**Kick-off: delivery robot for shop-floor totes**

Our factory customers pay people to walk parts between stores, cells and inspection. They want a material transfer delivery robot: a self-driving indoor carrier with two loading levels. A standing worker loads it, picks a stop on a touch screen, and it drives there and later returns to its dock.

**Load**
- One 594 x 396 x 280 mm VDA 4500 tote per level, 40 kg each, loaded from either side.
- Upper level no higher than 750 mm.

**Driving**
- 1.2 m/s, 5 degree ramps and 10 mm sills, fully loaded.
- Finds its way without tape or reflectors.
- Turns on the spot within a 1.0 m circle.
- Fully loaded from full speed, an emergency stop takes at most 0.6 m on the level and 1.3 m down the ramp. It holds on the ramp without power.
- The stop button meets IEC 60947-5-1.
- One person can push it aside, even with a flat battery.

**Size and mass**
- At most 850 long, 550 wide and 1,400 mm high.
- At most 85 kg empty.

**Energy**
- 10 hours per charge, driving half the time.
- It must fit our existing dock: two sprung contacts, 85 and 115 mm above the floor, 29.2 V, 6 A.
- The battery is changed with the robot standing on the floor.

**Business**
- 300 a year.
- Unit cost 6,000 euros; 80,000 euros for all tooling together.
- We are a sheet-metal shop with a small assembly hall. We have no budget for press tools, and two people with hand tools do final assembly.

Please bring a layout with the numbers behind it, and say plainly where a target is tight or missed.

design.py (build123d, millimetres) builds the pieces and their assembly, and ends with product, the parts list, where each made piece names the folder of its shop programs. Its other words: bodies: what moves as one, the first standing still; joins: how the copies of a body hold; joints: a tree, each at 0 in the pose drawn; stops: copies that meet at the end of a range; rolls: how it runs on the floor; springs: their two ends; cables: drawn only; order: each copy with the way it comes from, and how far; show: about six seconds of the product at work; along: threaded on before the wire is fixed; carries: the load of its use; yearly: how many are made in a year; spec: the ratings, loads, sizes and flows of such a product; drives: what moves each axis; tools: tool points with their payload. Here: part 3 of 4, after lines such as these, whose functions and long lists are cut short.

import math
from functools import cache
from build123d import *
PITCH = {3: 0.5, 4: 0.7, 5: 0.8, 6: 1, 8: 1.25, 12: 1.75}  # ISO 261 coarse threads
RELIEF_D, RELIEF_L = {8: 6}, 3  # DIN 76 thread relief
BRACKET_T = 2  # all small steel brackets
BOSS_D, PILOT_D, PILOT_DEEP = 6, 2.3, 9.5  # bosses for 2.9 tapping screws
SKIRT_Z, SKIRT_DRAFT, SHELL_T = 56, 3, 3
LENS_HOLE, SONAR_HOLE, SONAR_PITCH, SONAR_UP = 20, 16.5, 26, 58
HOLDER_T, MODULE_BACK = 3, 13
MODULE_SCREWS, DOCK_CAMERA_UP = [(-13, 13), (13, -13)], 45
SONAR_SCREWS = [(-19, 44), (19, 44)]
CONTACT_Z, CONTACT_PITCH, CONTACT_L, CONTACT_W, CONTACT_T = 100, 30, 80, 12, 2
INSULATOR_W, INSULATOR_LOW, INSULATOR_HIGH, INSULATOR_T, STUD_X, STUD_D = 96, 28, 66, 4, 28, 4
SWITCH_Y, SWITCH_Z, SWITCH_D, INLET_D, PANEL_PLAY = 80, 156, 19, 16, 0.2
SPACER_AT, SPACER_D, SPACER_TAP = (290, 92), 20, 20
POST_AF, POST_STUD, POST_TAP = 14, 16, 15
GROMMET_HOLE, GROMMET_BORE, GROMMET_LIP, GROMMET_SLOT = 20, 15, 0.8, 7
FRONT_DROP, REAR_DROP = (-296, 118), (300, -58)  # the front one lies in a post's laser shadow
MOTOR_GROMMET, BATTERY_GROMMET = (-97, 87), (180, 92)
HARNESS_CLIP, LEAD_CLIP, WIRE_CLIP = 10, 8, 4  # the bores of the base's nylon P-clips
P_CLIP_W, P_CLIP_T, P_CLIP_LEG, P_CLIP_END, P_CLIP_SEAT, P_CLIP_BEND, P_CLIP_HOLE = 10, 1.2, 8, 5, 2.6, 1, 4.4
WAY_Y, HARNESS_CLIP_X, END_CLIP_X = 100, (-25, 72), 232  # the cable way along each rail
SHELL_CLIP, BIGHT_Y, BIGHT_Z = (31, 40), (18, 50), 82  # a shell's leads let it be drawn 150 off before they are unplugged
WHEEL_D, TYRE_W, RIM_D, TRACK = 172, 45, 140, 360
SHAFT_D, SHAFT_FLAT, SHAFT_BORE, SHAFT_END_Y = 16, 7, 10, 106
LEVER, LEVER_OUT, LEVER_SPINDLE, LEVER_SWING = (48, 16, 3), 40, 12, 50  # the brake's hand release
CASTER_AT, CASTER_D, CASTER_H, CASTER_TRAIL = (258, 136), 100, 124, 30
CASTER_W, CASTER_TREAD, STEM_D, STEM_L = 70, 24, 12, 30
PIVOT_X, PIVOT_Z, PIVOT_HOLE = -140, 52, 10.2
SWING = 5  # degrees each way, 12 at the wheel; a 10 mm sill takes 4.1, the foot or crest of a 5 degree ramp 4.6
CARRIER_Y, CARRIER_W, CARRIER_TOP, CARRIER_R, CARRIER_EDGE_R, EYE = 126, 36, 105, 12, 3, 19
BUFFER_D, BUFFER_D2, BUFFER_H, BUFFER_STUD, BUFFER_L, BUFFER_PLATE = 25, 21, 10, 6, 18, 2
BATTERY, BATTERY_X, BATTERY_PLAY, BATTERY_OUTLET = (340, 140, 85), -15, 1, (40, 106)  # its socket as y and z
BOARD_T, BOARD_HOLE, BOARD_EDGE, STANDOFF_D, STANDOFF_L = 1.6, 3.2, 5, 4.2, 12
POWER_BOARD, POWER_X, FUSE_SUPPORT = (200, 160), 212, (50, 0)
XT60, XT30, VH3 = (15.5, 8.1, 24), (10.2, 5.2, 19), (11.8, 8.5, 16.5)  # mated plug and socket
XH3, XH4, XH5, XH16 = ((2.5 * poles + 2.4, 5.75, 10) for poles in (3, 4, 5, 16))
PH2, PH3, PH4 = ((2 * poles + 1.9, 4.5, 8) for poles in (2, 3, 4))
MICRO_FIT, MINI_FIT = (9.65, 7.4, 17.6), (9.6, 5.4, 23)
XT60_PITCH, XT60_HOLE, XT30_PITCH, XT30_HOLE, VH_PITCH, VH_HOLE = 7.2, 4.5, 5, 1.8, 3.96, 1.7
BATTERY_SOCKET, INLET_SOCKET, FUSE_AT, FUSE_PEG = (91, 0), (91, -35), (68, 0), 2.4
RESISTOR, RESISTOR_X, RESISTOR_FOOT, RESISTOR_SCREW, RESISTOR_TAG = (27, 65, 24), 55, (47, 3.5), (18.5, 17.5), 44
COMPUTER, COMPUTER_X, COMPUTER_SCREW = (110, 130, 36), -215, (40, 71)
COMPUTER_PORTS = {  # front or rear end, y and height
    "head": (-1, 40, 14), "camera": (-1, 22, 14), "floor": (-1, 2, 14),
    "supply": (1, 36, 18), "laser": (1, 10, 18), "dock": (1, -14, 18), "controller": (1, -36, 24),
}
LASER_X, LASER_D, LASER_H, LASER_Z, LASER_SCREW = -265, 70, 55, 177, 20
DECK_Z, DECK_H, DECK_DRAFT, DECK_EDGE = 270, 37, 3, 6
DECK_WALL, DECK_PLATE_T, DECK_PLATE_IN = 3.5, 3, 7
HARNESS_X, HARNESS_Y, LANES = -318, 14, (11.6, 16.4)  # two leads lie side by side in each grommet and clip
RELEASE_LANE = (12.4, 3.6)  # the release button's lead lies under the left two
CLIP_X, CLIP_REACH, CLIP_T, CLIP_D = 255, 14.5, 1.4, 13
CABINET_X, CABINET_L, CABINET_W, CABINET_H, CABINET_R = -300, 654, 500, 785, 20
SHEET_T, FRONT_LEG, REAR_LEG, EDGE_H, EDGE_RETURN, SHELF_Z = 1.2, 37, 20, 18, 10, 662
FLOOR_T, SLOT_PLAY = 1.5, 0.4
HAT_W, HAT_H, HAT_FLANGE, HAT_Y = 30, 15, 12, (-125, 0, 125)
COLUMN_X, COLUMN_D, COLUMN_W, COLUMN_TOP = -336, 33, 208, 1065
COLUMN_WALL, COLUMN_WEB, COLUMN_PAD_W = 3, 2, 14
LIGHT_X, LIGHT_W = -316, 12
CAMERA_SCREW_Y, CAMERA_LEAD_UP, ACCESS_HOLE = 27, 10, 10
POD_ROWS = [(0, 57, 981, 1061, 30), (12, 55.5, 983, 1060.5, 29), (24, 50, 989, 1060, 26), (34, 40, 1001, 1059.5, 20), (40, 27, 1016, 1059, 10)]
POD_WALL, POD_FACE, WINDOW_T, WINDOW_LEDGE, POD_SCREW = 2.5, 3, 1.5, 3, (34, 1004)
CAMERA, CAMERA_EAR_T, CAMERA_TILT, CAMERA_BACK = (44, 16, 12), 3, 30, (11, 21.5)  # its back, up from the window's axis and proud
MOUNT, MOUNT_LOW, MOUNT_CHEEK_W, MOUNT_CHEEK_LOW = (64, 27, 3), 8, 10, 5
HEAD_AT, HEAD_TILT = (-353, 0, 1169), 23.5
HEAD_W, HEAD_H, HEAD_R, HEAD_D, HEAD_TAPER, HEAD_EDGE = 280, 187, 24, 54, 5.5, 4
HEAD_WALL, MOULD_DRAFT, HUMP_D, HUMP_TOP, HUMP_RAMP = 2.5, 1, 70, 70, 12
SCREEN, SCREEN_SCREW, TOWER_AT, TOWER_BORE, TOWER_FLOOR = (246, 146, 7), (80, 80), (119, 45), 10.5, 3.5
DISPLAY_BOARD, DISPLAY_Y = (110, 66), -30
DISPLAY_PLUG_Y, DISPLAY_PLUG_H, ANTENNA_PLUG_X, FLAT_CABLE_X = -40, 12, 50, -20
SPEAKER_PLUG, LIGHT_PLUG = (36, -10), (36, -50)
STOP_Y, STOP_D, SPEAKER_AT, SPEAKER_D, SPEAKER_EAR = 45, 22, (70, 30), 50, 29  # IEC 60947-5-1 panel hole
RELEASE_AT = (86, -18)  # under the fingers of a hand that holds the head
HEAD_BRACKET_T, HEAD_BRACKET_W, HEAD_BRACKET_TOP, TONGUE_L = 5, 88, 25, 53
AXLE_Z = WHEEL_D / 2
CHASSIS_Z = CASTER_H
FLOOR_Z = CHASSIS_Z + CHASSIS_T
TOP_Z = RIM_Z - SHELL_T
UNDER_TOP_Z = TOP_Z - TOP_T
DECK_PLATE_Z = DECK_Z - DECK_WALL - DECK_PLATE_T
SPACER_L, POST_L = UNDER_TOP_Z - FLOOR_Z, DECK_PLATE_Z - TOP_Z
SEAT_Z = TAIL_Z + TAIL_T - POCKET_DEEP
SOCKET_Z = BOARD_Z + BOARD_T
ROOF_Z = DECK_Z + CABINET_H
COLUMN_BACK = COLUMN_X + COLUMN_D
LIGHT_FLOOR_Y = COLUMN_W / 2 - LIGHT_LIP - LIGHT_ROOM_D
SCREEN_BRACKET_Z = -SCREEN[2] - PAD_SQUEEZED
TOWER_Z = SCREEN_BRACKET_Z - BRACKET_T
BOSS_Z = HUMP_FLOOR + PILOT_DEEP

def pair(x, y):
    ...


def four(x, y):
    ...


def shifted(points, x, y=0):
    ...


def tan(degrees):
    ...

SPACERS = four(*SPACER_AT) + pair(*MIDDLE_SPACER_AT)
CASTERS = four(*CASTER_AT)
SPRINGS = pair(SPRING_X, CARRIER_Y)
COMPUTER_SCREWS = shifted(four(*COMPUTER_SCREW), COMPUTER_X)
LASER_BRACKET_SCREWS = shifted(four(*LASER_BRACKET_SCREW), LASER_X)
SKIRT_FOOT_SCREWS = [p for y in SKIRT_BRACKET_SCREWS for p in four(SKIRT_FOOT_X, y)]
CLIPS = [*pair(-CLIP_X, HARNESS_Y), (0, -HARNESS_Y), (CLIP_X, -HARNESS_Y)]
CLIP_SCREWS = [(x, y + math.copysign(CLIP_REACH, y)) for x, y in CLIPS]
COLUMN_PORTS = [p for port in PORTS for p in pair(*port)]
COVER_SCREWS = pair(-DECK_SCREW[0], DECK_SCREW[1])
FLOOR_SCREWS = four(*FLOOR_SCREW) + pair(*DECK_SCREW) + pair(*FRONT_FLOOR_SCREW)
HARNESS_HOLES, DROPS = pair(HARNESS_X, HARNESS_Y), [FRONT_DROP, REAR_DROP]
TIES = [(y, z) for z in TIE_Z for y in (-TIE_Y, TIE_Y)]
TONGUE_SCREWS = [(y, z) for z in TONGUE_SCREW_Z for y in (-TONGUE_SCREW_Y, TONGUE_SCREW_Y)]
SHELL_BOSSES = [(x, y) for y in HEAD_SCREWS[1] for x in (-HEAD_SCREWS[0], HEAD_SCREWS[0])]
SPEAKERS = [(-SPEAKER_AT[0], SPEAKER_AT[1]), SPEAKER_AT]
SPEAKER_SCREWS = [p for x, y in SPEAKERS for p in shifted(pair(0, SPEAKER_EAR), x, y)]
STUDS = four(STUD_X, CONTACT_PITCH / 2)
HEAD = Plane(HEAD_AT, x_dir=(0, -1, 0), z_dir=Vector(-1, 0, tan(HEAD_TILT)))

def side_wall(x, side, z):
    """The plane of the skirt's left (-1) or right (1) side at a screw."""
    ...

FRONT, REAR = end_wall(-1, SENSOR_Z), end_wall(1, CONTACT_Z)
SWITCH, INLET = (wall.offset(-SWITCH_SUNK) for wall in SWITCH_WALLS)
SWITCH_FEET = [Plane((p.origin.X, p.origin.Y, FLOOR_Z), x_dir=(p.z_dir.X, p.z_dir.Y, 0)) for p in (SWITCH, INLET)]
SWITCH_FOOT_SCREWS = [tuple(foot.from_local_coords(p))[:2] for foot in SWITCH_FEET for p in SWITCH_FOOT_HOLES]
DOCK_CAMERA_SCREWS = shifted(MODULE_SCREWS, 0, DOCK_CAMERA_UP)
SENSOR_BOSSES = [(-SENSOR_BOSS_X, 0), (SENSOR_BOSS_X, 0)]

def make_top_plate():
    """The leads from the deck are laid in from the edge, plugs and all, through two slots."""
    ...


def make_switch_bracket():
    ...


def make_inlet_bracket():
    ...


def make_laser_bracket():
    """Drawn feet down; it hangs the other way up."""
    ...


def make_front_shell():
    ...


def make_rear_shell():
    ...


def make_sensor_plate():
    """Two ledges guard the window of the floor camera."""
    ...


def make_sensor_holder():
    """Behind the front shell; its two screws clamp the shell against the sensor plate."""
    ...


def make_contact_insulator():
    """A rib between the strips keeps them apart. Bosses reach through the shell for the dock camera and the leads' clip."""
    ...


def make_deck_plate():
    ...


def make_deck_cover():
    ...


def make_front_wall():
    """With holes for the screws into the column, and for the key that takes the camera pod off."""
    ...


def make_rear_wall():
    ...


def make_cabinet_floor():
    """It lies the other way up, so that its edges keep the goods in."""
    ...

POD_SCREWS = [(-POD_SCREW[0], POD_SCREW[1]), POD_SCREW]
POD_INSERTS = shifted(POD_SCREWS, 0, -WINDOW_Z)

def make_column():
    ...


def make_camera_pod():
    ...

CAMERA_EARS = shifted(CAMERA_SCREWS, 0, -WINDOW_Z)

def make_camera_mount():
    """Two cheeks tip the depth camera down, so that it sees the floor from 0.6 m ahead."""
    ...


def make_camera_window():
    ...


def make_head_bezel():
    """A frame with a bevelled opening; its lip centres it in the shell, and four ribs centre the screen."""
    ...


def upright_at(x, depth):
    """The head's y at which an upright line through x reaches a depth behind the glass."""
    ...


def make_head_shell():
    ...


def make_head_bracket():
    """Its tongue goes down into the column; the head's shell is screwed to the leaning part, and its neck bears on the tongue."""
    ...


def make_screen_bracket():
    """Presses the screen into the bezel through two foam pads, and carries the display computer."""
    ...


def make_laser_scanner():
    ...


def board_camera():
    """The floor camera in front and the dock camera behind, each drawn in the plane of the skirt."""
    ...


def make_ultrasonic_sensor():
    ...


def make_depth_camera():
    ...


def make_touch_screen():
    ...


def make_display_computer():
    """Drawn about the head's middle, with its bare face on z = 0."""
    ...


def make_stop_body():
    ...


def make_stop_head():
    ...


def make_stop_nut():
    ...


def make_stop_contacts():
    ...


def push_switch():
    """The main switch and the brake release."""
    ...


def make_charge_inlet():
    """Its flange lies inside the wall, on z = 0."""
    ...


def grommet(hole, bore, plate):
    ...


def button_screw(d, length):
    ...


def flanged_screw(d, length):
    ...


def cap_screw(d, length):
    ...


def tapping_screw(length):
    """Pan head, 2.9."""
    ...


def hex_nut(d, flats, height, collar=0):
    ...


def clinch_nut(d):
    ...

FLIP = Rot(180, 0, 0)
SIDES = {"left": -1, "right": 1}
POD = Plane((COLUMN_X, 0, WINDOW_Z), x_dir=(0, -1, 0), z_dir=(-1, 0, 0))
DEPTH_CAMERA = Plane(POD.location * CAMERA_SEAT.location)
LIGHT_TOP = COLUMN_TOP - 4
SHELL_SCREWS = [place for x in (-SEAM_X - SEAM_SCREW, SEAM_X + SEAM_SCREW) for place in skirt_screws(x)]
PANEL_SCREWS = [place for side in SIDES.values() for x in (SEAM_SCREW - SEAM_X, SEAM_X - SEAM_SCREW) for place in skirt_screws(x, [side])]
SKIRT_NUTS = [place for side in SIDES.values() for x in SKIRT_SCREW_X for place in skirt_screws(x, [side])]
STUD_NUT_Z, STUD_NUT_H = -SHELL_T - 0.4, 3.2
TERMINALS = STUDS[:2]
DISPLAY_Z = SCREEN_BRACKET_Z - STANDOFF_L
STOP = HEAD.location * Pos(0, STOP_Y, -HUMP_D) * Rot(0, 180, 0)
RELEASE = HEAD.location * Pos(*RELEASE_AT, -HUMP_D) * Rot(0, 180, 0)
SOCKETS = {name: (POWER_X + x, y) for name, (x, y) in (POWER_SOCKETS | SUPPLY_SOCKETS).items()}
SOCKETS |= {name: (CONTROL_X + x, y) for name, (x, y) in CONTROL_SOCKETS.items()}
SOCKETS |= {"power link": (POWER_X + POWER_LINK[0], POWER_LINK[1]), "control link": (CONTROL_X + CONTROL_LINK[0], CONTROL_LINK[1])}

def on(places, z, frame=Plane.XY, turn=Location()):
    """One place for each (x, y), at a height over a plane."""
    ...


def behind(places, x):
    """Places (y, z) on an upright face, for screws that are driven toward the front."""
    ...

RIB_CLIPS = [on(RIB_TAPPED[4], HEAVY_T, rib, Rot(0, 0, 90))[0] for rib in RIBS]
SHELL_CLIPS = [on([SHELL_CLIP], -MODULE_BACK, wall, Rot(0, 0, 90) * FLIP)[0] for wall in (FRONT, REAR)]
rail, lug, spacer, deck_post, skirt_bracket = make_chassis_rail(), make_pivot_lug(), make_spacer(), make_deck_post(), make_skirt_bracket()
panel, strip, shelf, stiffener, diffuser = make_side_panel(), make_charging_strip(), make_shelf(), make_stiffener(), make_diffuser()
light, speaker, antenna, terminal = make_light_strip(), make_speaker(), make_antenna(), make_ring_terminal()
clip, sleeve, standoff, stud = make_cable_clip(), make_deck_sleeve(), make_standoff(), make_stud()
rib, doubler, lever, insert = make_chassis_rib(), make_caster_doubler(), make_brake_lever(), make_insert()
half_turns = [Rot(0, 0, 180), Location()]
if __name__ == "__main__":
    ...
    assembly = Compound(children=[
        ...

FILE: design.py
        *[p * button_screw(4, 6) for p in on(COMPUTER_SCREWS, FLOOR_Z + BRACKET_T)],  # Computer screw
        Location((0, 0, UNDER_TOP_Z)) * make_top_plate(),  # Top plate-1
        *[turn * skirt_bracket for turn in half_turns],  # Skirt bracket
        *[p * flanged_screw(5, 8) for p in on(SKIRT_FOOT_SCREWS, FLOOR_Z + BRACKET_T)],  # Foot screw
        *[p.location * Pos(0, 0, -SHELL_T - BRACKET_T) * FLIP * clinch_nut(4) for p in SKIRT_NUTS],  # Skirt nut
        Location((LASER_X, 0, UNDER_TOP_Z)) * FLIP * make_laser_bracket(),  # Laser bracket-1
        Location((LASER_X, 0, LASER_Z)) * make_laser_scanner(),  # Laser scanner-1
        *[p * button_screw(3, 6) for p in on(shifted(four(LASER_SCREW, LASER_SCREW), LASER_X), LASER_Z - BRACKET_T, turn=FLIP)],  # Laser screw
        *[p * button_screw(4, 6) for p in on(LASER_BRACKET_SCREWS, UNDER_TOP_Z - BRACKET_T, turn=FLIP) + on(SWITCH_FOOT_SCREWS, FLOOR_Z + BRACKET_T)],  # Bracket screw
        *[p * deck_post for p in on(SPACERS, TOP_Z)],  # Deck post
        Location() * make_front_shell(),  # Front shell-1
        FRONT.location * make_sensor_plate(),  # Sensor plate-1
        FRONT.location * make_sensor_holder(),  # Sensor holder-1
        FRONT.location * board_camera(),  # Floor camera-1
        FRONT.location * make_ultrasonic_sensor(),  # Ultrasonic sensor-1
        *[p * tapping_screw(9.5) for p in on(SENSOR_BOSSES, -PILOT_DEEP - 1, FRONT, FLIP) + on(MODULE_SCREWS + SONAR_SCREWS, -MODULE_BACK - BOARD_T, FRONT, FLIP) + on(DOCK_CAMERA_SCREWS, -MODULE_BACK - BOARD_T, REAR, FLIP) + on(CAMERA_EARS, CAMERA_EAR_T, DEPTH_CAMERA)],  # Sensor screw
        *[p * Pos(0, 0, P_CLIP_SEAT) * tapping_screw(9.5) for p in SHELL_CLIPS],  # Lead clip screw
        Location() * make_rear_shell(),  # Rear shell-1
        REAR.location * make_contact_insulator(),  # Contact insulator-1
        REAR.location * Pos(0, DOCK_CAMERA_UP) * board_camera(),  # Dock camera-1
        *[p * strip for p in on(pair(0, CONTACT_PITCH / 2), INSULATOR_T, REAR)],  # Charging strip
        *[p * stud for p in on(STUDS, INSULATOR_T + CONTACT_T, REAR, FLIP)],  # Contact stud
        *[p * hex_nut(4, 7, STUD_NUT_H) for p in on(STUDS, STUD_NUT_Z, REAR, FLIP) + on(TERMINALS, STUD_NUT_Z - STUD_NUT_H - 0.8, REAR, FLIP)],  # Contact nut
        *[p * terminal for p in on(TERMINALS, STUD_NUT_Z - STUD_NUT_H, REAR, FLIP)],  # Ring terminal
        SWITCH_FEET[0].location * make_switch_bracket(),  # Switch bracket-1
        SWITCH_FEET[1].location * make_inlet_bracket(),  # Inlet bracket-1
        SWITCH.location * push_switch(),  # Main switch-1
        SWITCH.location * Pos(0, 0, -BRACKET_T) * FLIP * hex_nut(SWITCH_D, 22, 3),  # Main switch nut-1
        INLET.location * Pos(0, 0, -BRACKET_T) * make_charge_inlet(),  # Charge inlet-1
        INLET.location * hex_nut(INLET_D, 18, 2),  # Charge inlet nut-1
        *[turn * panel for turn in half_turns],  # Side panel
        *[p.location * flanged_screw(4, 8) for p in SHELL_SCREWS + PANEL_SCREWS],  # Skirt screw
        Location((0, 0, DECK_PLATE_Z)) * make_deck_plate(),  # Deck plate-1
        *[p * clinch_nut(5) for p in on(FLOOR_SCREWS + COVER_SCREWS, DECK_PLATE_Z, turn=FLIP) + on(CLIP_SCREWS, DECK_Z - DECK_WALL)],  # Clinch nut
        *[p * grommet(GROMMET_HOLE, GROMMET_BORE, DECK_PLATE_T) for p in on(HARNESS_HOLES, DECK_PLATE_Z, turn=FLIP)],  # Deck grommet
        *[Location((x, y, DECK_PLATE_Z)) * Rot(0, 0, math.copysign(90, y)) * FLIP * clip for x, y in CLIPS],  # Cable clip
        *[p * button_screw(5, 8) for p in on(CLIP_SCREWS, DECK_PLATE_Z - 3, turn=FLIP)],  # Clip screw
        Location((0, 0, DECK_Z)) * make_deck_cover(),  # Deck cover-1
        *[p * sleeve for p in on(COLUMN_PORTS + FLOOR_SCREWS, DECK_Z - DECK_WALL)],  # Deck sleeve
        *[p * flanged_screw(5, 12) for p in on(COVER_SCREWS, DECK_Z)],  # Cover screw
        *[p * button_screw(5, 12) for p in on(FLOOR_SCREWS, DECK_Z + FLOOR_T)],  # Deck screw
        *[p * button_screw(6, 16) for p in on(SPACERS, DECK_Z - DECK_WALL)],  # Post screw
        Location() * make_column(),  # Column-1
        *[p * cap_screw(6, 25) for p in on(COLUMN_PORTS, DECK_PLATE_Z, turn=FLIP)],  # Column screw
        *[Pos(LIGHT_X, side * LIGHT_FLOOR_Y, LIGHT_TOP) * turn * light for side, turn in zip(SIDES.values(), half_turns)],  # Light strip
        *[Pos(LIGHT_X, side * LIGHT_FLOOR_Y, DECK_Z) * turn * diffuser for side, turn in zip(SIDES.values(), half_turns)],  # Diffuser

        POD.location * Pos(0, CAMERA_LEAD_UP) * grommet(GROMMET_HOLE, GROMMET_BORE, COLUMN_WALL),  # Column grommet-1
        POD.location * make_camera_mount(),  # Camera mount-1
        DEPTH_CAMERA.location * make_depth_camera(),  # Depth camera-1
        *[p * button_screw(3, 6) for p in on(CAMERA_EARS, MOUNT[2], POD)],  # Camera screw
        POD.location * make_camera_pod(),  # Camera pod-1
        POD.location * Pos(0, 0, POD_ROWS[-1][0] - WINDOW_T) * make_camera_window(),  # Camera window-1
        *[p * insert for p in on(POD_INSERTS, 0, POD, FLIP)],  # Pod insert
        *[p * button_screw(3, 6) for p in behind(POD_SCREWS, COLUMN_X + COLUMN_WALL)],  # Pod screw
        HEAD.location * make_head_shell(),  # Head shell-1
        Location() * make_head_bracket(),  # Head bracket-1
        *[p * tapping_screw(13) for p in on(SHELL_BOSSES, BOSS_Z + HEAD_BRACKET_T, HEAD)],  # Shell screw
        *[p * tapping_screw(9.5) for p in on(SPEAKER_SCREWS, BOSS_Z + 1.5, HEAD) + on(four(*SCREEN_SCREW), TOWER_Z, HEAD, FLIP)],  # Head screw
        *[p * speaker for p in on(SPEAKERS, BOSS_Z, HEAD)],  # Speaker
        *[p * antenna for p in on([(-TOWER_AT[0], 0), (TOWER_AT[0], 0)], HEAD_WALL - HEAD_D, HEAD)],  # Antenna
        STOP * make_stop_body(),  # Stop body-1
        STOP * make_stop_head(),  # Stop head-1
        STOP * Pos(0, 0, -HEAD_WALL) * FLIP * make_stop_nut(),  # Stop nut-1
        STOP * make_stop_contacts(),  # Stop contacts-1
        RELEASE * push_switch(),  # Brake release-1
        RELEASE * Pos(0, 0, -HEAD_WALL) * FLIP * hex_nut(SWITCH_D, 22, 3),  # Brake release nut-1
        HEAD.location * make_head_bezel(),  # Head bezel-1
        HEAD.location * make_touch_screen(),  # Touch screen-1
        HEAD.location * Pos(0, 0, TOWER_Z) * make_screen_bracket(),  # Screen bracket-1
        HEAD.location * Pos(0, 0, DISPLAY_Z) * make_display_computer(),  # Display computer-1
        *[p * clinch_nut(4) for p in on(four(*TOWER_AT), SCREEN_BRACKET_Z, HEAD)],  # Tower nut
        *[p * flanged_screw(4, 8) for p in on(four(*TOWER_AT), TOWER_Z - TOWER_FLOOR, HEAD, FLIP)],  # Tower screw
        *[p * button_screw(5, 8) for p in behind(TONGUE_SCREWS, COLUMN_BACK)],  # Tongue screw
        Location((0, 0, DECK_Z)) * make_front_wall(),  # Front wall-1
        Location((0, 0, DECK_Z)) * make_rear_wall(),  # Rear wall-1
        Location((0, 0, DECK_Z)) * FLIP * make_cabinet_floor(),  # Cabinet floor-1
        *[p * shelf for p in (Location((0, 0, SHELF_Z - SHEET_T)) * FLIP, Location((0, 0, ROOF_Z)))],  # Shelf
        *[p * stiffener for z in (SHELF_Z, ROOF_Z) for p in on([(CABINET_X + CABINET_L / 2, y) for y in HAT_Y], z - SHEET_T, turn=FLIP)],  # Stiffener
        *[p * button_screw(5, 8) for p in behind(TIES, CABINET_X + SHEET_T)],  # Tie screw
    ])


# Wiring


def lead(d, colour, *corners, moving=None):
    """A cable along straight runs, with bends of three diameters' radius; up to its first bend it may ride on a moving body."""
    corners = [Vector(c) for c in corners]
    ways = [(b - a).normalized() for a, b in zip(corners, corners[1:])]
    points = [(corners[0], ways[0])]
    for corner, before, after in zip(corners[1:], ways, ways[1:]):
        reach = 3 * d * tan(before.get_angle(after) / 2)
        points += [(corner - before * reach, before), (corner + after * reach, after)]
    points.append((corners[-1], ways[-1]))
    return {
        "d": d, "finish": f"{colour} rubber",
        "through": [[moving if moving and i < 3 else "frame", list(point), list(way)] for i, (point, way) in enumerate(points)],
    }


def beside(corners, offset):
    """The corners of a lead that keeps its place in a bundle; the offset is from the bundle's middle at the start."""
    corners = [Vector(c) for c in corners]
    ways = [(b - a).normalized() for a, b in zip(corners, corners[1:])]
    points = [corners[0] + Vector(offset)]
    for corner, before, after in zip(corners[1:], ways, ways[1:] + ways[-1:]):
        points.append(points[-1] + before * ((corner - points[-1]).dot(before + after) / before.dot(before + after)))
    return points


def plug_top(name, housing, along=0):
    x, y = SOCKETS[name]
    return x + along, y, SOCKET_Z + housing[2]


def over(plug, z):
    """The first two corners of a lead that rises from a plug."""
    return [plug, (plug[0], plug[1], z)]


def head(x, y, z):
    return HEAD.from_local_coords((x, y, z))


def to_display(side):
    """Up the column, round a loop that lets the screen be drawn out of the head, and into a plug of the display computer."""
    y, wide, ahead, (low, high) = side * LANES[1], side * (LANES[1] + 32), HARNESS_X - 7, COLUMN_LOOP_Z
    depth = (HARNESS_X - head(0, DISPLAY_PLUG_Y, 0).X) / math.cos(math.radians(HEAD_TILT))
    return [
        (HARNESS_X, y, UNDER_DECK_Z), (HARNESS_X, y, high), (HARNESS_X, wide, high), (ahead, wide, low), (ahead, y, low),
        (ahead, y, high + 20), (HARNESS_X, y, high + 80), head(-y, DISPLAY_PLUG_Y, -depth), head(-y, DISPLAY_PLUG_Y, DISPLAY_Z - DISPLAY_PLUG_H),
    ]


def from_power_board(plug, lane, off=0):
    """From the board's rear edge up through the laser slot, and forward through the clips under the deck."""
    x, y, z = REAR_DROP[0] + HARNESS_Y - lane, REAR_DROP[1] + off, UNDER_DECK_Z - off
    return [*over(plug, 162), (x - 2 * off, y + off, 176 + off), (x, y, 194), (x, y, z), (x, -lane, z)]


def from_computer(name, lane, x):
    """From a front port round the spacer, up through the laser slot behind the post, and through the clip under the deck."""
    y, back = FRONT_DROP[1] + HARNESS_Y - lane, 28 - CLIP_X + HARNESS_Y - lane
    return [
        *out_of(name, x), (x, y - 14, 168 + lane - HARNESS_Y), (FRONT_DROP[0], y, 178 + lane - HARNESS_Y), (FRONT_DROP[0], y, UNDER_DECK_Z),
        (back, y, UNDER_DECK_Z), (back, lane, UNDER_DECK_Z),
    ]


def in_way(bore, side, first, last, out=0, up=0):
    """A straight run through the clips beside the left (-1) or right (1) rail."""
    return [(x, side * (WAY_Y + out), FLOOR_Z + P_CLIP_T + bore / 2 + up) for x in (first, last)]


def bight(end, out, up, beyond=BIGHT_Y[0]):
    """From the clip in the front (-1) or rear (1) shell to the clip on the rib. It hangs between the casters, above the skirt's edge."""
    bore = Pos(LEAD_CLIP / 2 + P_CLIP_LEG, 0, LEAD_CLIP / 2 + P_CLIP_T)
    shell, rib = ((clips[end > 0] * bore).position for clips in (SHELL_CLIPS, RIB_CLIPS))
    inner, outer = (end * y for y in BIGHT_Y)
    loop = [(shell.X, y, z) for y, z in ((shell.Y - inner, shell.Z), (outer, shell.Z), (outer, BIGHT_Z), (inner, BIGHT_Z))]
    return beside([*loop, (rib.X, inner, rib.Z), (rib.X, -end * beyond, rib.Z)], (end * out, 0, up))


def speaker_wire(side, colour, apart):
    """From a tag beside the magnet to the display computer."""
    x, y, z = side * (SPEAKER_PLUG[0] + apart), SPEAKER_AT[1] - apart, BOSS_Z + 11
    return lead(
        1.4, colour, head(side * (SPEAKER_AT[0] - 15), y, z), head(x, y, z), head(x, SPEAKER_PLUG[1], z),
        head(x, SPEAKER_PLUG[1], DISPLAY_Z - 6),
    )


UNDER_DECK_Z, COLUMN_LOOP_Z = DECK_PLATE_Z - CLIP_T - CLIP_D / 2, (800, 900)
port = {name: (COMPUTER_X + end * (COMPUTER[0] / 2 + 3), y, FLOOR_Z + z) for name, (end, y, z) in COMPUTER_PORTS.items()}


def out_of(name, x):
    """The first two corners of a lead that leaves the computer."""
    return [port[name], (x, *port[name][1:])]


def battery_wiring():
    """From the pack's plug up through a grommet and a clip, and over the board to its sockets."""
    (x, y), (outlet_y, z), (plug_x, plug_y) = BATTERY_GROMMET, BATTERY_OUTLET, shifted([BATTERY_SOCKET], POWER_X)[0]
    run = [
        (BATTERY_X + BATTERY[0] / 2 + 6, outlet_y, z), (x, outlet_y, z), (x, y, z), (x, y, 154),
        *in_way(LEAD_CLIP, 1, END_CLIP_X - 12, END_CLIP_X + 14), (268, 76, 182), (282, 44, 184),
    ]
    supply = lambda way: over((plug_x + way * XT60_PITCH / 2, plug_y, SOCKET_Z + XT60[2]), 186 + 4 * way)[::-1]
    return [
        lead(3.6, "red", *beside(run, (0, 1.9, -0.9)), *supply(1)),
        lead(3.6, "black", *beside(run, (0, -0.1, 2.15)), *supply(-1)),
        lead(3, "grey", *beside(run, (0, -1.9, -1.2)), *over(plug_top("battery", XH3), 172)[::-1]),
    ]


def motor_wiring(name, side):
    """Supply, and CAN with brake, leave the hollow shaft, hang free up to the grommet, and run through two clips to the power board."""
    (x, y), cables = MOTOR_GROMMET, []
    supply, signals = plug_top(f"{name} motor", XT30), plug_top(f"{name} brake", XH5)
    for d, colour, plug, off, place, top in ((5.7, "black", supply, 2.1, (2.15, 0), 180), (4, "grey", signals, -2.9, (-2.25, 2), 190)):
        shaft = [(-off, side * (SHAFT_END_Y + 6), AXLE_Z), (-off, side * (y + off), AXLE_Z)]
        rise = over((x, side * (y + off), AXLE_Z), 156)
        way = in_way(HARNESS_CLIP, side, HARNESS_CLIP_X[0] - 14, HARNESS_CLIP_X[1] + 36, *place)
        cables.append(lead(d, colour, *shaft, *rise, *way, (132, side * (WAY_Y + off), top), *over(plug, top)[::-1], moving=f"{name} carrier"))
    return cables


def shell_wiring():
    """Only the sensors' leads and the dock contacts', which are dead behind their diode, move with a shell."""
    back = -MODULE_BACK - BOARD_T - 3
    floor, sonar, dock = (wall.from_local_coords((x, y, back)) for wall, x, y in ((FRONT, 0, 12.5), (FRONT, 6, SONAR_UP - 2), (REAR, 5, DOCK_CAMERA_UP + 10)))
    cables = [
        lead(
            4, "black", dock, *bight(1, 0, 1.7, 32), (326, -34, 188), (270, -40, 188), (262, -WAY_Y, 170), *in_way(WIRE_CLIP, -1, END_CLIP_X + 16, 150), (110, -90, 132),
            *in_way(HARNESS_CLIP, -1, HARNESS_CLIP_X[1] + 12, HARNESS_CLIP_X[0] - 10, -2.25, -2), (-70, -72, 138), *out_of("dock", -110)[::-1],
        ),
        lead(4, "black", floor, *bight(-1, 0, -2, 22), (-308, 14, 154), *out_of("floor", -288)[::-1]),
        lead(
            4, "grey", sonar, *bight(-1, 0, 2), (-312, 40, 168), (-276, 70, 168), *in_way(WIRE_CLIP, 1, -END_CLIP_X - 16, -160),
            *over(plug_top("sonar", PH4), 172)[::-1],
        ),
    ]
    for colour, (x, y), way in zip(("black", "red"), TERMINALS, (-1, 1)):
        z = STUD_NUT_Z - STUD_NUT_H - 2
        tail = [REAR.from_local_coords(p) for p in ((x + 18, y, z), (1 - 2 * way, y, z), (3 - 2 * way, 24, back - 2 - 1.5 * way))]
        cables.append(lead(2.5, colour, *tail, *bight(1, -1.3 * way, -1.6, 19 - 2 * way), *over(plug_top("contacts", XT30, way * XT30_PITCH / 2), 182 - 3 * way)[::-1]))
    return cables


def base_wiring():
    cables = battery_wiring() + shell_wiring() + [cable for name, side in SIDES.items() for cable in motor_wiring(name, side)]
    for colour, way in (("black", -1), ("red", 1)):
        plug, tag = plug_top("resistor", XT30, way * XT30_PITCH / 2), (RESISTOR_X, way * RESISTOR_TAG, FLOOR_Z + RESISTOR[2] / 2)
        cables.append(lead(2.5, colour, *over(plug, 168 + 1.5 * way), *over(tag, 168 + 1.5 * way)[::-1]))
    inlet, switch = ([plane.from_local_coords((0, 0, -z)) for z in depths] for plane, depths in ((INLET, (BRACKET_T + 12, 28)), (SWITCH, (30, 42))))
    charger = (POWER_X + INLET_SOCKET[0], INLET_SOCKET[1], SOCKET_Z + VH3[2])
    return cables + [
        # From the power board: charge inlet, main switch, controller and computer
        lead(5, "black", *over(charger, 176), (326, -48, 172), *inlet[::-1]),
        lead(4, "black", *over(plug_top("switch", MINI_FIT), 178), (304, 66, 174), *switch[::-1]),
        lead(6, "grey", *over(plug_top("power link", XH16), 176), *over(plug_top("control link", XH16), 176)[::-1]),
        lead(
            4, "red", *over(plug_top("computer", XH4), 170), (112, 72, 152), (98, 92, 134), *in_way(HARNESS_CLIP, 1, HARNESS_CLIP_X[1] + 14, HARNESS_CLIP_X[0] - 10, -2.25, -2),
            (-70, 72, 138), *out_of("supply", -130)[::-1],
        ),
        # From the computer: laser scanner and controller
        lead(4, "black", *out_of("laser", -142), (-142, 0, LASER_Z + 9), (LASER_X + LASER_D / 2 + 5, 0, LASER_Z + 9)),
        lead(4, "grey", *out_of("controller", -130), (-110, SOCKETS["serial"][1], 162), *over(plug_top("serial", PH3), 162)[::-1]),
    ]


def upper_wiring():
    """Five leads belong to deck and column; they are plugged in at the base's open ends before the shells go on."""
    stop_y, board_edge, (lane, off) = upright_at(HARNESS_X, 36), DISPLAY_Y + DISPLAY_BOARD[1] / 2, RELEASE_LANE
    camera, behind_camera = (DEPTH_CAMERA.from_local_coords((0, -4, z)) for z in (-4, -11))
    cables = [
        lead(5, "red", *from_power_board(plug_top("head", XH4), LANES[1]), *to_display(-1)),
        lead(
            4, "yellow", *from_power_board(plug_top("stop", MICRO_FIT), LANES[0]), (HARNESS_X, -LANES[0], UNDER_DECK_Z),
            head(LANES[0], stop_y, -36), head(5, STOP_Y - 24, -31), head(5, STOP_Y - 13, -31),
        ),
        lead(
            3, "blue", *from_power_board(plug_top("release", PH2), lane, off), *over((HARNESS_X - off, -lane, UNDER_DECK_Z - off), COLUMN_TOP + 10),
            head(30, -62, -34), head(70, -50, -30), head(*RELEASE_AT, -30), head(*RELEASE_AT, 30 - HUMP_D),
        ),
        lead(5, "blue", *from_computer("head", LANES[1], -305), *to_display(1)),
        lead(
            4, "black", *from_computer("camera", LANES[0], -310), (HARNESS_X, LANES[0], UNDER_DECK_Z), (HARNESS_X, LANES[0], 900),
            (HARNESS_X, 0, 980), (HARNESS_X, 0, behind_camera.Z), behind_camera, camera,
        ),
        # The screen's flat cable
        lead(0.6, "white", head(FLAT_CABLE_X, 30, -SCREEN[2]), head(FLAT_CABLE_X, 30, DISPLAY_Z - 4), head(FLAT_CABLE_X, board_edge, DISPLAY_Z - 4)),
    ]
    # Light strips, speakers and antennas are plugged into the display computer
    for side in SIDES.values():
        x, y = side * LIGHT_PLUG[0], LIGHT_PLUG[1]
        cables += [
            lead(3, "white", *over((LIGHT_X, -side * (LIGHT_FLOOR_Y + 2.5), LIGHT_TOP), COLUMN_TOP + 40), head(x, y, -48), head(x, y, DISPLAY_Z - 6)),
            *[speaker_wire(side, colour, apart) for colour, apart in (("red", -1.25), ("black", 1.25))],
            lead(
                1.2, "black", head(side * TOWER_AT[0], -15, HEAD_WALL - HEAD_D + 1.2),
                head(side * TOWER_AT[0], -15, -40), head(side * RELEASE_AT[0], -34, -40), head(side * ANTENNA_PLUG_X, DISPLAY_Y, -40),
                head(side * ANTENNA_PLUG_X, DISPLAY_Y, DISPLAY_Z - 4),
            ),
        ]
    return cables


# The product


def some(name, last, first=1):
    return [f"{name}-{n}" for n in range(first, last + 1)]


def put(copies, way, travel):
    return {"put": [copies] if isinstance(copies, str) else copies, "from": list(way), "travel": travel}


def group(name, first, *steps):
    return {"group": name, "steps": [{"put": [first]}, *steps]}


def thread(d, start, end, male=False, pitch=None):
    return {"male": male, "d": d, "pitch": pitch or PITCH[d], "from": list(start), "to": list(end)}


def made(name, material, finish, **more):
    return {name: {"folder": name.lower().replace(" ", "_"), "material": material, "finish": finish, **more}}


def bought(name, what, material, finish, grams, **more):
    return {name: {"bought": what, "material": material, "finish": finish, "grams": grams, **more}}


def standard(what, *names, finish="blackened steel"):
    return {name: {"bought": what, "finish": finish} for name in names}


def patched(name, d, length, grams):
    what = f"flanged button head screw M{d} x {length} with nylon patch, ISO 7380-2"
    return bought(name, what, "steel", "blackened steel", grams, threads=[thread(d, (0, 0, 0), (0, 0, -length), male=True)])


HUB_MOTOR = (
    "hub servo motor with spring-applied brake of 10 N m and monitored hand release, 172 mm solid tyre, 24 V 200 W, 7 N m, 18 N m peak, "
    "with 4096-count encoder and CAN driver, IP65"
)
CASTER = "swivel caster with twin 100 mm polyurethane-tyred wheels, stem M12 x 30, 124 high, 100 kg"
BUFFER = "rubber foot with stud 25 x 10, M6 x 18, 28 kg"
STOP_BUTTON = "mushroom emergency stop switch, 22 mm, twist to release, 2 NC contacts 24 V 3 A"
MAIN_SWITCH = "latching metal push switch 19 mm, 36 V 5 A"
BRAKE_RELEASE = "momentary metal push switch 19 mm, 36 V 5 A"
CHARGE_INLET = "charging socket GX16, 3 pins, 125 V 7 A"
CABINET_GREY, WHITE, BLACK = "#d3dbde paint", "white plastic", "black paint"

PIECES = {
    **made("Chassis", "mild steel S235", BLACK),
    **made("Chassis rail", "mild steel S235", BLACK),
    **made("Chassis rib", "mild steel S235", BLACK),
    **made("Caster doubler", "mild steel S235", BLACK),
    **made("Pivot lug", "mild steel S235", BLACK),
    **made("Top plate", "aluminium 6061-T6", "black anodised aluminium"),
    **made("Spacer", "aluminium 6061-T6", "aluminium", threads=[thread(8, (0, 0, SPACER_L), (0, 0, SPACER_L - SPACER_TAP))]),
    **made("Deck post", "free-cutting steel 11SMnPb30", "blackened steel", threads=[thread(8, (0, 0, -RELIEF_L), (0, 0, -POST_STUD), male=True)]),
    **made("Skirt bracket", "mild steel S235", "zinc steel"),
    **made("Switch bracket", "steel DC01", "zinc steel"),
    **made("Inlet bracket", "steel DC01", "zinc steel"),
    **made("Laser bracket", "steel DC01", "zinc steel"),
    **made("Battery tray", "steel DC01", "zinc steel"),
    **made("Battery strap", "steel DC01", "zinc steel"),
    **made("Foam pad", "foam", "black foam"),
    **made("Pivot sleeve", "hardened shaft steel", "steel"),
    **made("Wheel carrier", "aluminium 6061-T6", "anodised aluminium"),
    **made("Axle clamp", "aluminium 6061-T6", "anodised aluminium"),
    **made("Wheel spring", "spring steel", "blackened steel"),
    **made("Spring rod", "aluminium 6061-T6", "aluminium"),
    **made("Spring collar", "aluminium 6061-T6", "aluminium"),
    **made("Front shell", "ABS", WHITE),
    **made("Rear shell", "ABS", WHITE),
    **made("Side panel", "ABS", WHITE),
    **made("Sensor plate", "PA12", "white paint"),
    **made("Sensor holder", "PA12", "grey plastic"),
    **made("Contact insulator", "PA12", "black plastic"),
    **made("Charging strip", "brass C260", "nickel"),
    **made("Deck plate", "mild steel S235", BLACK),
    **made("Deck cover", "ABS", WHITE),
    **made("Deck sleeve", "aluminium 6061-T6", "aluminium"),
    **made("Front wall", "steel DC01", CABINET_GREY),
    **made("Rear wall", "steel DC01", CABINET_GREY),
    **made("Shelf", "steel DC01", CABINET_GREY),
    **made("Cabinet floor", "steel DC01", CABINET_GREY),
    **made("Stiffener", "steel DC01", CABINET_GREY),
    **made("Column", "aluminium 6063-T6", "white paint"),
    **made("Diffuser", "PC", "#8f979c plastic"),
    **made("Camera pod", "ABS", WHITE),
    **made("Camera mount", "PA12", "grey plastic"),
    **made("Camera window", "acrylic", "black plastic"),
    **made("Head bezel", "PC-ABS", WHITE),
    **made("Head shell", "PC-ABS", WHITE),
    **made("Head bracket", "mild steel S235", "zinc steel"),
    **made("Screen bracket", "steel DC01", "zinc steel"),
    **made("Power board", "FR4", "green plastic"),
    **made("Controller board", "FR4", "green plastic"),
    **bought("Hub stator", HUB_MOTOR, "steel", "steel", 1500),
    **bought("Hub brake", HUB_MOTOR, "steel", "steel", 550),
    **bought("Brake lever", HUB_MOTOR, "steel", "red paint", 20),
    **bought("Hub rotor", HUB_MOTOR, "aluminium", "black paint", 1350),
    **bought("Tyre", HUB_MOTOR, "rubber", "dark grey rubber", 400),
    **bought("Caster mount", CASTER, "zinc steel", "zinc steel", 180, threads=[thread(STEM_D, (0, 0, 0), (0, 0, STEM_L), male=True)]),
    **bought("Caster hood", CASTER, "PA6", "grey plastic", 130),
    **bought("Caster wheel", CASTER, "PA6", "grey plastic", 105),
    **bought("Bush", "flanged sintered bush 20 x 26 x 15, flange 32 x 3", "sintered bronze SINT-A50, oil-soaked", "bronze", 27),
    **bought("Buffer", BUFFER, "rubber", "black rubber", 4),
    **bought("Buffer stud", BUFFER, "zinc steel", "zinc steel", 9.9, threads=[thread(BUFFER_STUD, (0, 0, 0), (0, 0, BUFFER_L), male=True)]),
    **bought("Rebound washer", "rubber washer 11.5 x 30 x 3", "rubber", "black rubber", 2.1),
    **bought("Stop washer", "large or penny washer M6, 30 x 1.5, zinc steel", "zinc steel", "zinc steel", 7.9),
    **bought("Battery", "LiFePO4 battery pack 25.6 V 30 Ah, with 40 A protection board, thermistor and CAN gauge", "ABS", "blue plastic", 7000),
    **bought("Chopper resistor", "aluminium-housed braking resistor 4.7 ohm, 100 W", "aluminium", "gold anodised aluminium", 115),
    **bought("Computer", "fanless navigation computer 12 V 12 W", "aluminium", "black anodised aluminium", 600),
    **bought(
        "Laser scanner", "2D laser scanner, 25 m, USB 5 V 2 W", "PC", "black plastic", 190,
        threads=[thread(3, (x, y, 0), (x, y, 6)) for x, y in four(LASER_SCREW, LASER_SCREW)],
    ),
    **bought("Dock camera", "infrared board camera 32 x 32, USB 5 V 1 W", "FR4", "black plastic", 15),
    **bought("Floor camera", "time-of-flight board camera 32 x 32, USB 5 V 1.5 W", "FR4", "black plastic", 15),
    **bought("Ultrasonic sensor", "ultrasonic range module, 40 kHz, 5 V 0.1 W", "FR4", "black plastic", 10),
    **bought("Depth camera", "time-of-flight depth camera, 75 x 60 degrees, USB 5 V 2 W", "aluminium", "black plastic", 20),
    **bought("Touch screen", "10.1 inch capacitive touch display, 16:9, 3 W", "glass", "#14161c plastic", 380),
    **bought("Display computer", "Android display computer with Wi-Fi, amplifier and two LED outputs, 12 V 6 W", "FR4", "green plastic", 80),
    **bought("Speaker", "loudspeaker 50 mm, 4 ohm, 5 W", "zinc steel", "black plastic", 55),
    **bought("Antenna", "self-adhesive Wi-Fi antenna 40 x 12", "FR4", "black plastic", 2),
    **bought("Light strip", "self-adhesive LED strip, 26 blue LEDs, with lead and plug, 5 V 1.5 W", "FR4", WHITE, 15),
    **bought("Stop body", STOP_BUTTON, "PA6", "yellow plastic", 14, threads=[thread(STOP_D, (0, 0, -13), (0, 0, -0.5), True, 1.5)]),
    **bought("Stop head", STOP_BUTTON, "PA6", "red plastic", 14),
    **bought("Stop nut", STOP_BUTTON, "PA6", "grey plastic", 4, threads=[thread(STOP_D, (0, 0, 0), (0, 0, 6), pitch=1.5)]),
    **bought("Stop contacts", STOP_BUTTON, "PA6", "grey plastic", 28),
    **bought("Main switch", MAIN_SWITCH, "stainless steel", "stainless steel", 22, threads=[thread(SWITCH_D, (0, 0, 0), (0, 0, -16), True, 1)]),
    **bought("Main switch nut", MAIN_SWITCH, "brass", "nickel", 3, threads=[thread(SWITCH_D, (0, 0, 0), (0, 0, 3), pitch=1)]),
    **bought("Brake release", BRAKE_RELEASE, "stainless steel", "stainless steel", 22, threads=[thread(SWITCH_D, (0, 0, 0), (0, 0, -16), True, 1)]),
    **bought("Brake release nut", BRAKE_RELEASE, "brass", "nickel", 3, threads=[thread(SWITCH_D, (0, 0, 0), (0, 0, 3), pitch=1)]),
    **bought("Charge inlet", CHARGE_INLET, "zinc", "nickel", 12, threads=[thread(INLET_D, (0, 0, 0), (0, 0, 11.5), True, 1)]),
    **bought("Charge inlet nut", CHARGE_INLET, "brass", "nickel", 1.4, threads=[thread(INLET_D, (0, 0, 0), (0, 0, 2), pitch=1)]),
    **bought("Ring terminal", "ring terminal M4 for 2.5 mm2, crimped", "copper, tinned", "tin", 0.8),
    **bought("Battery connector", "XT60 board socket with plug, 60 A", "PA6", "yellow plastic", 7),
    **bought("Power connector", "XT30 board socket with plug, 30 A peak", "PA6", "yellow plastic", 2),
    **bought("Signal connector", "JST XH board socket with plug, 4 poles, 3 A", "PA6", WHITE, 0.8),
    **bought("Resistor connector", "XT30 board socket, female, with plug, 30 A peak", "PA6", "yellow plastic", 2),
    **bought("Brake connector", "JST XH board socket with plug, 5 poles, 3 A", "PA6", WHITE, 1),
    **bought("Gauge connector", "JST XH board socket with plug, 3 poles, 3 A", "PA6", WHITE, 0.6),
    **bought("Stop connector", "Micro-Fit 3.0 latching board socket with plug, 2 x 2 poles, 5 A", "PA6", "black plastic", 1.6),
    **bought("Switch connector", "Mini-Fit Jr latching board socket with plug, 2 poles, 9 A", "PA6", WHITE, 1.8),
    **bought("Release connector", "JST PH board socket with plug, 2 poles, 2 A", "PA6", WHITE, 0.3),
    **bought("Serial connector", "JST PH board socket with plug, 3 poles, 2 A", "PA6", WHITE, 0.4),
    **bought("Sonar connector", "JST PH board socket with plug, 4 poles, 2 A", "PA6", WHITE, 0.5),
    **bought("Inlet connector", "JST VH board socket with plug, 3 poles, 10 A", "PA6", WHITE, 1.8),
    **bought("Link connector", "JST XH board socket with plug, 16 poles, 3 A", "PA6", WHITE, 3),
    # The grommets are slit; each goes round its leads after their plugs have passed the bare hole. The slit is left undrawn
    **bought("Grommet", "slit rubber grommet 20 x 15 for 4 mm plate", "rubber", "black rubber", 2.4),
    **bought("Deck grommet", "slit rubber grommet 20 x 15 for 3 mm plate", "rubber", "black rubber", 2.2),
    **bought("Column grommet", "slit rubber grommet 20 x 15 for 3 mm plate", "rubber", "black rubber", 2.2),
    **bought("Cable clip", "nylon cable clip 13 mm, M5", "PA6", "black plastic", 1.4),
    **bought("Harness clip", f"nylon P-clip {HARNESS_CLIP} mm, 10 wide, M4, black", "PA6", "black plastic", 0.85),
    **bought("Lead clip", f"nylon P-clip {LEAD_CLIP} mm, 10 wide, M4, black", "PA6", "black plastic", 0.75),
    **bought("Wire clip", f"nylon P-clip {WIRE_CLIP} mm, 10 wide, M4, black", "PA6", "black plastic", 0.55),
    # No thread locker comes near ABS or PC-ABS. Screws that bear on them have a flange and a dry patch,
    # and take 0.6 N m (M4) or 1 N m (M5), which is 14 MPa at most on the plastic.
    **patched("Skirt screw", 4, 8, 1.3),
    **patched("Tower screw", 4, 8, 1.3),
    **patched("Cover screw", 5, 12, 2.8),
    **patched("Foot screw", 5, 8, 2.3),
    # The screws of spacers, spring rods, axle clamps and battery tray, and the buffers' studs, go in with medium thread locker.
    **standard("ISO7380 M3x6", "Board screw", "Laser screw", "Camera screw", "Pod screw"),
    **standard("ISO7380 M4x6", "Computer screw", "Bracket screw", "Harness screw"),
    **standard("ISO7380 M4x8", "Strap screw", "Resistor screw"),
    **standard("ISO7380 M5x8", "Clip screw", "Tongue screw", "Tie screw"),
    **standard("ISO7380 M5x10", "Tray screw"),
    **standard("ISO7380 M5x12", "Deck screw"),
    **standard("ISO7380 M6x16", "Post screw"),
    **standard("ISO7380 M6x20", "Rod screw"),
    **standard("ISO7380 M8x20", "Spacer screw"),
    **standard("ISO4762 M6x25", "Clamp screw", "Column screw"),
    **standard("ISO4762 M10x65", "Pivot screw"),
    **standard("TAPPING 2.9x9.5", "Sensor screw", "Head screw", "Lead clip screw", finish="zinc steel"),
    **standard("TAPPING 2.9x13", "Shell screw", finish="zinc steel"),
    **standard("ISO4032 M4", "Contact nut", finish="zinc steel"),
    **standard("ISO7040 M10", "Pivot nut", finish="zinc steel"),
    **standard("ISO7040 M12", "Caster nut", finish="zinc steel"),
    **standard("CLINCH M4", "Skirt nut", "Tower nut", "Strap nut", finish="zinc steel"),
    **standard("CLINCH M5", "Clinch nut", "Tray nut", finish="zinc steel"),
    **standard("STANDOFF M3x12", "Standoff", finish="zinc steel"),
    **standard("INSERT M3x4", "Pod insert", finish="brass"),
    **standard("STUD M4x20", "Contact stud", finish="zinc steel"),
}

ABOVE, BELOW, AHEAD, ASTERN = (0, 0, 1), (0, 0, -1), (-1, 0, 0), (1, 0, 0)


def caster(n):
    return [f"Caster mount-{n}", f"Caster hood-{n}", *some("Caster wheel", 2 * n, 2 * n - 1)]


bodies, joints, stops, springs, drives, drive_steps = {"frame": ["Chassis-1"]}, [], [], [], [], []
for n, (name, side) in enumerate(SIDES.items(), 1):
    bushes, screws = some("Bush", 2 * n, 2 * n - 1), some("Clamp screw", 4 * n, 4 * n - 3)
    bump_stop, hand_release = [f"Buffer-{n}", f"Buffer stud-{n}"], f"Brake lever-{n}"
    fixed, turning = [f"Hub stator-{n}", f"Hub brake-{n}"], [f"Hub rotor-{n}", f"Tyre-{n}"]
    outside, inside = (0, side, 0), (0, -side, 0)
    bodies[f"{name} carrier"] = [f"Wheel carrier-{n}", f"Axle clamp-{n}", *fixed, *bushes, *screws, *bump_stop]
    bodies[f"{name} lever"] = [hand_release]
    bodies[f"{name} wheel"] = turning
    joints += [
        {
            "name": f"{name} suspension", "type": "hinge", "on": "frame", "moves": f"{name} carrier",
            "at": [PIVOT_X, side * CARRIER_Y, PIVOT_Z], "axis": [0, -1, 0], "range": [-SWING, SWING],
        },
        {
            "name": f"{name} drive", "type": "hinge", "on": f"{name} carrier", "moves": f"{name} wheel",
            "at": [0, side * TRACK / 2, AXLE_Z], "axis": [0, -1, 0],
        },
        {
            "name": f"{name} hand release", "type": "hinge", "on": f"{name} carrier", "moves": f"{name} lever",
            "at": [0, side * (TRACK / 2 + LEVER_OUT), AXLE_Z], "axis": [0, 1, 0], "range": [0, LEVER_SWING], "holds_by": [hand_release, fixed[1]],
        },
    ]
    stops += [
        {"joint": f"{name} suspension", "at": SWING, "between": [bump_stop[0], "Chassis-1"]},
        {"joint": f"{name} suspension", "at": -SWING, "between": [f"Wheel carrier-{n}", f"Rebound washer-{n}"]},
    ]
    springs.append({"copy": f"Wheel spring-{n}", "from": ["frame", [*SPRINGS[n - 1], CHASSIS_Z]], "to": [f"{name} carrier", [*SPRINGS[n - 1], SEAT_Z]]})
    drives.append({"joint": f"{name} drive", "by": [fixed[0], turning[0]], "rated": 7, "peak": 18, "speed": 800, "brake": True})  # 1.2 m/s
    drive_steps += [
        group(
            f"{name} drive", f"Wheel carrier-{n}", put(bushes[0], inside, 20), put(bushes[1], outside, 20), put(f"Pivot sleeve-{n}", inside, 50),
            put(bump_stop, ABOVE, 50), put([*fixed, *turning, hand_release], BELOW, 150), put(f"Axle clamp-{n}", BELOW, 70), put(screws, BELOW, 70),
        ),
        put(f"Wheel spring-{n}", BELOW, 130),
        put(f"@{name} drive", BELOW, 180),
        put(f"Pivot screw-{n}", outside, 140),
        {"put": [f"Pivot nut-{n}"], "path": [[0, -14 * side, 0], [0, 0, -70]]},
        *[put(copy, BELOW, 60) for copy in (f"Rebound washer-{n}", f"Stop washer-{n}", f"Rod screw-{n + 2}")],  # the screw draws the spring in
    ]
caster_wheels = []
for n, (x, y) in enumerate(CASTERS, 1):
    bodies[f"caster {n}"] = [f"Caster hood-{n}"]
    joints.append({"name": f"swivel {n}", "type": "hinge", "on": "frame", "moves": f"caster {n}", "at": [x, y, CASTER_H], "axis": [0, 0, 1]})
    for k, side in zip((2 * n - 1, 2 * n), SIDES.values()):
        bodies[f"caster wheel {k}"] = [f"Caster wheel-{k}"]
        joints.append({
            "name": f"roll {k}", "type": "hinge", "on": f"caster {n}", "moves": f"caster wheel {k}",
            "at": [x + CASTER_TRAIL, y + side * (CASTER_W - CASTER_TREAD) / 2, CASTER_D / 2], "axis": [0, -1, 0],
        })
        caster_wheels.append([f"roll {k}", f"Caster wheel-{k}"])
bodies["stop button"] = ["Stop head-1"]
joints.append({
    "name": "stop", "type": "slide", "on": "frame", "moves": "stop button", "at": list(STOP.position),
    "axis": list(HEAD.z_dir), "range": [0, 5],
})

FRONT_OUT, REAR_OUT, HEAD_OUT = FRONT.z_dir, REAR.z_dir, HEAD.z_dir
SHELL_DEEP = 290  # clear of an end shell's open side
POWER_CONNECTORS = [
    *[f"{name} connector-1" for name in ("Battery", "Inlet", "Link", "Resistor", "Gauge", "Stop", "Switch", "Release")],
    *some("Power connector", 3), *some("Signal connector", 2), *some("Brake connector", 2),
]
CONTROL_CONNECTORS = ["Link connector-2", "Serial connector-1", "Sonar connector-1"]
WEBS = [*some("Chassis rib", 2), *some("Chassis rail", 2), *some("Caster doubler", 4), *some("Pivot lug", 4)]

FRAME_STEPS = [
    {"put": ["Chassis-1"]},
    put(some("Chassis rail", 2), ABOVE, 20),
    put(some("Chassis rib", 2), ABOVE, 50),
    put(some("Caster doubler", 4), ABOVE, 50),
    put(some("Pivot lug", 4), BELOW, 20),
    put(some("Standoff", 11), BELOW, 100),
    put(some("Tray nut", 4) + some("Grommet", 3), ABOVE, 50),
    put(some("Spacer", 6), ABOVE, 50),
    put(some("Spacer screw", 6), BELOW, 110),
    put("Foam pad-1", BELOW, 130),
    group("tray", "Battery tray-1", put(some("Strap nut", 2), AHEAD, 10)),
    put("@tray", BELOW, 130),
    put(some("Tray screw", 4), BELOW, 140),
    put(some("Rod screw", 2), ABOVE, 100),
    put(some("Spring collar", 2), BELOW, 100),
    put(some("Spring rod", 2), BELOW, 100),
    *drive_steps,
    *[put(caster(n), BELOW, 160) for n in range(1, 5)],
    put(some("Caster nut", 4), ABOVE, 80),
    *[
        group(f"skirt bracket {n}", f"Skirt bracket-{n}", put(some("Skirt nut", 8 * n, 8 * n - 7), -SKIRT_NUTS[8 * n - 1].z_dir, 130))
        for n in (1, 2)
    ],
    *[put(f"@skirt bracket {n}", ABOVE, 140) for n in (1, 2)],
    put(some("Foot screw", 8), ABOVE, 80),
]
ELECTRICS_STEPS = [
    group("power board", "Power board-1", put(POWER_CONNECTORS, ABOVE, 20)),
    put("@power board", ABOVE, 80),
    group("controller", "Controller board-1", put(CONTROL_CONNECTORS, ABOVE, 20)),
    put("@controller", ABOVE, 80),
    put(some("Board screw", 11), ABOVE, 80),
    put(["Computer-1", "Chopper resistor-1"], ABOVE, 80),
    put(some("Computer screw", 4) + some("Resistor screw", 4), ABOVE, 80),
    group("switch", "Switch bracket-1", put("Main switch-1", SWITCH.z_dir, 40), put("Main switch nut-1", -SWITCH.z_dir, 40)),
    group("inlet", "Inlet bracket-1", put("Charge inlet-1", -INLET.z_dir, 40), put("Charge inlet nut-1", INLET.z_dir, 20)),
    put("@switch", ABOVE, 80),
    put("@inlet", ABOVE, 80),
    put(some("Harness clip", 4) + some("Wire clip", 2) + ["Lead clip-1"], ABOVE, 80),
    put(some("Harness screw", 7) + some("Bracket screw", 8, 5), ABOVE, 80),
    *[put(copy, way, 50) for n, way in ((2, AHEAD), (3, ASTERN)) for copy in (f"Lead clip-{n}", f"Harness screw-{n + 6}")],
]
# The battery slides in between the rear casters, with the robot standing on the floor; it is changed the same way.
BATTERY_STEPS = [
    put("Battery-1", ASTERN, 560),
    group("strap", "Battery strap-1", put("Foam pad-2", AHEAD, 10)),
    put("@strap", ASTERN, 220),
    put(some("Strap screw", 2), ASTERN, 220),
]
TOP_STEPS = [
    group("laser", "Laser bracket-1", put("Laser scanner-1", ABOVE, 30), put(some("Laser screw", 4), BELOW, 15)),
    group(
        "top", "Top plate-1",
        put("@laser", BELOW, 45),
        put(some("Bracket screw", 4), BELOW, 40),
    ),
    put("@top", ABOVE, 125),
    put(some("Deck post", 6), ABOVE, 25),
    put(some("Grommet", 5, 4), ABOVE, 75),
]
# The covers go on last, so that fuses, plugs and battery are reached without taking anything else off.
COVER_STEPS = [
    group(
        "front", "Front shell-1",
        put("Sensor plate-1", FRONT_OUT, 25),
        put("Sensor holder-1", -FRONT_OUT, SHELL_DEEP),
        put(some("Sensor screw", 2), -FRONT_OUT, SHELL_DEEP),
        put(["Floor camera-1", "Ultrasonic sensor-1"], -FRONT_OUT, SHELL_DEEP),
        put(some("Sensor screw", 6, 3), -FRONT_OUT, SHELL_DEEP),
        *[put(copy, -FRONT_OUT, SHELL_DEEP) for copy in ("Lead clip-4", "Lead clip screw-1")],
    ),
    *[group(f"contact {n}", f"Charging strip-{n}", put([f"Contact stud-{n}", f"Contact stud-{n + 2}"], REAR_OUT, 25)) for n in (1, 2)],
    group(
        "rear", "Rear shell-1",
        put("Contact insulator-1", REAR_OUT, 20),
        put("Dock camera-1", -REAR_OUT, SHELL_DEEP),
        put(some("Sensor screw", 8, 7), -REAR_OUT, SHELL_DEEP),
        *[put(f"@contact {n}", REAR_OUT, 30) for n in (1, 2)],
        put(some("Contact nut", 4), -REAR_OUT, SHELL_DEEP),
        put(some("Ring terminal", 2), -REAR_OUT, SHELL_DEEP),
        put(some("Contact nut", 6, 5), -REAR_OUT, SHELL_DEEP),
        *[put(copy, -REAR_OUT, SHELL_DEEP) for copy in ("Lead clip-5", "Lead clip screw-2")],
    ),
    put("@front", AHEAD, 320),
    put("@rear", ASTERN, 280),
    *[put(f"Side panel-{n}", (0, side, 0), 60) for n, side in enumerate(SIDES.values(), 1)],
    *[
        put(
            [f"Skirt screw-{n}" for n, place in enumerate(SHELL_SCREWS + PANEL_SCREWS, 1) if place.origin.Y * side > 0],
            side_wall(0, side, 0).z_dir, 20,
        )
        for side in SIDES.values()
    ],
]
DECK_STEPS = [
    group("column", "Column-1", put("Light strip-1", (0, -1, 0), 20), put("Light strip-2", (0, 1, 0), 20), put(some("Diffuser", 2), BELOW, 800)),
    group(
        "deck", "Deck plate-1",
        put(some("Clinch nut", 10), BELOW, 10),
        put(some("Clinch nut", 14, 11), ABOVE, 10),
        put(some("Deck grommet", 2), BELOW, 15),
        put(some("Cable clip", 4), BELOW, 10),
        put(some("Clip screw", 4), BELOW, 25),
        put("Deck cover-1", ABOVE, 45),
        put(some("Cover screw", 2), ABOVE, 20),
        put(some("Deck sleeve", 4), ABOVE, 10),
        put("@column", ABOVE, 20),
        put(some("Column screw", 4), BELOW, 55),
    ),
    put("@deck", ABOVE, 45),
    put(some("Post screw", 6), ABOVE, 25),
    put("Column grommet-1", AHEAD, 40),
    put("Camera mount-1", AHEAD, 40),
    put(some("Camera screw", 2), AHEAD, 45),
    put("Depth camera-1", DEPTH_CAMERA.z_dir, 30),
    put(some("Sensor screw", 10, 9), DEPTH_CAMERA.z_dir, 30),
    group("pod", "Camera pod-1", put("Camera window-1", AHEAD, 10), put(some("Pod insert", 2), ASTERN, 10)),
    put("@pod", AHEAD, 45),
    put(some("Pod screw", 2), ASTERN, 50),
]
HEAD_STEPS = [
    group(
        "screen bracket", "Screen bracket-1",
        put(some("Standoff", 15, 12) + some("Tower nut", 4), HEAD_OUT, 20),
        put(some("Foam pad", 4, 3), HEAD_OUT, 10),
        put("Display computer-1", -HEAD_OUT, 10),
        put(some("Board screw", 15, 12), -HEAD_OUT, 25),
    ),
    group(
        "screen", "Head bezel-1", put("Touch screen-1", -HEAD_OUT, 20), put("@screen bracket", -HEAD_OUT, 20),
        put(some("Head screw", 8, 5), -HEAD_OUT, 35),
    ),
    group(
        "head", "Head shell-1",
        {"put": ["Head bracket-1"], "path": [[0, 0, TONGUE_L + 12], list(HEAD_OUT * 80)]},
        put(some("Speaker", 2) + some("Antenna", 2), HEAD_OUT, 65),
        put(some("Shell screw", 4) + some("Head screw", 4), HEAD_OUT, 70),
        put(["Stop body-1", "Stop head-1"], -HEAD_OUT, 35),
        put("Stop nut-1", HEAD_OUT, 70),
        put("Stop contacts-1", HEAD_OUT, 60),
        put("Brake release-1", -HEAD_OUT, 40),
        put("Brake release nut-1", HEAD_OUT, 70),
    ),
    put("@head", ABOVE, 60),
    put(some("Tongue screw", 4), ASTERN, 20),
    put("@screen", HEAD_OUT, 60),  # the leads from the column are plugged in while the head is open
    put(some("Tower screw", 4), -HEAD_OUT, 90),
]
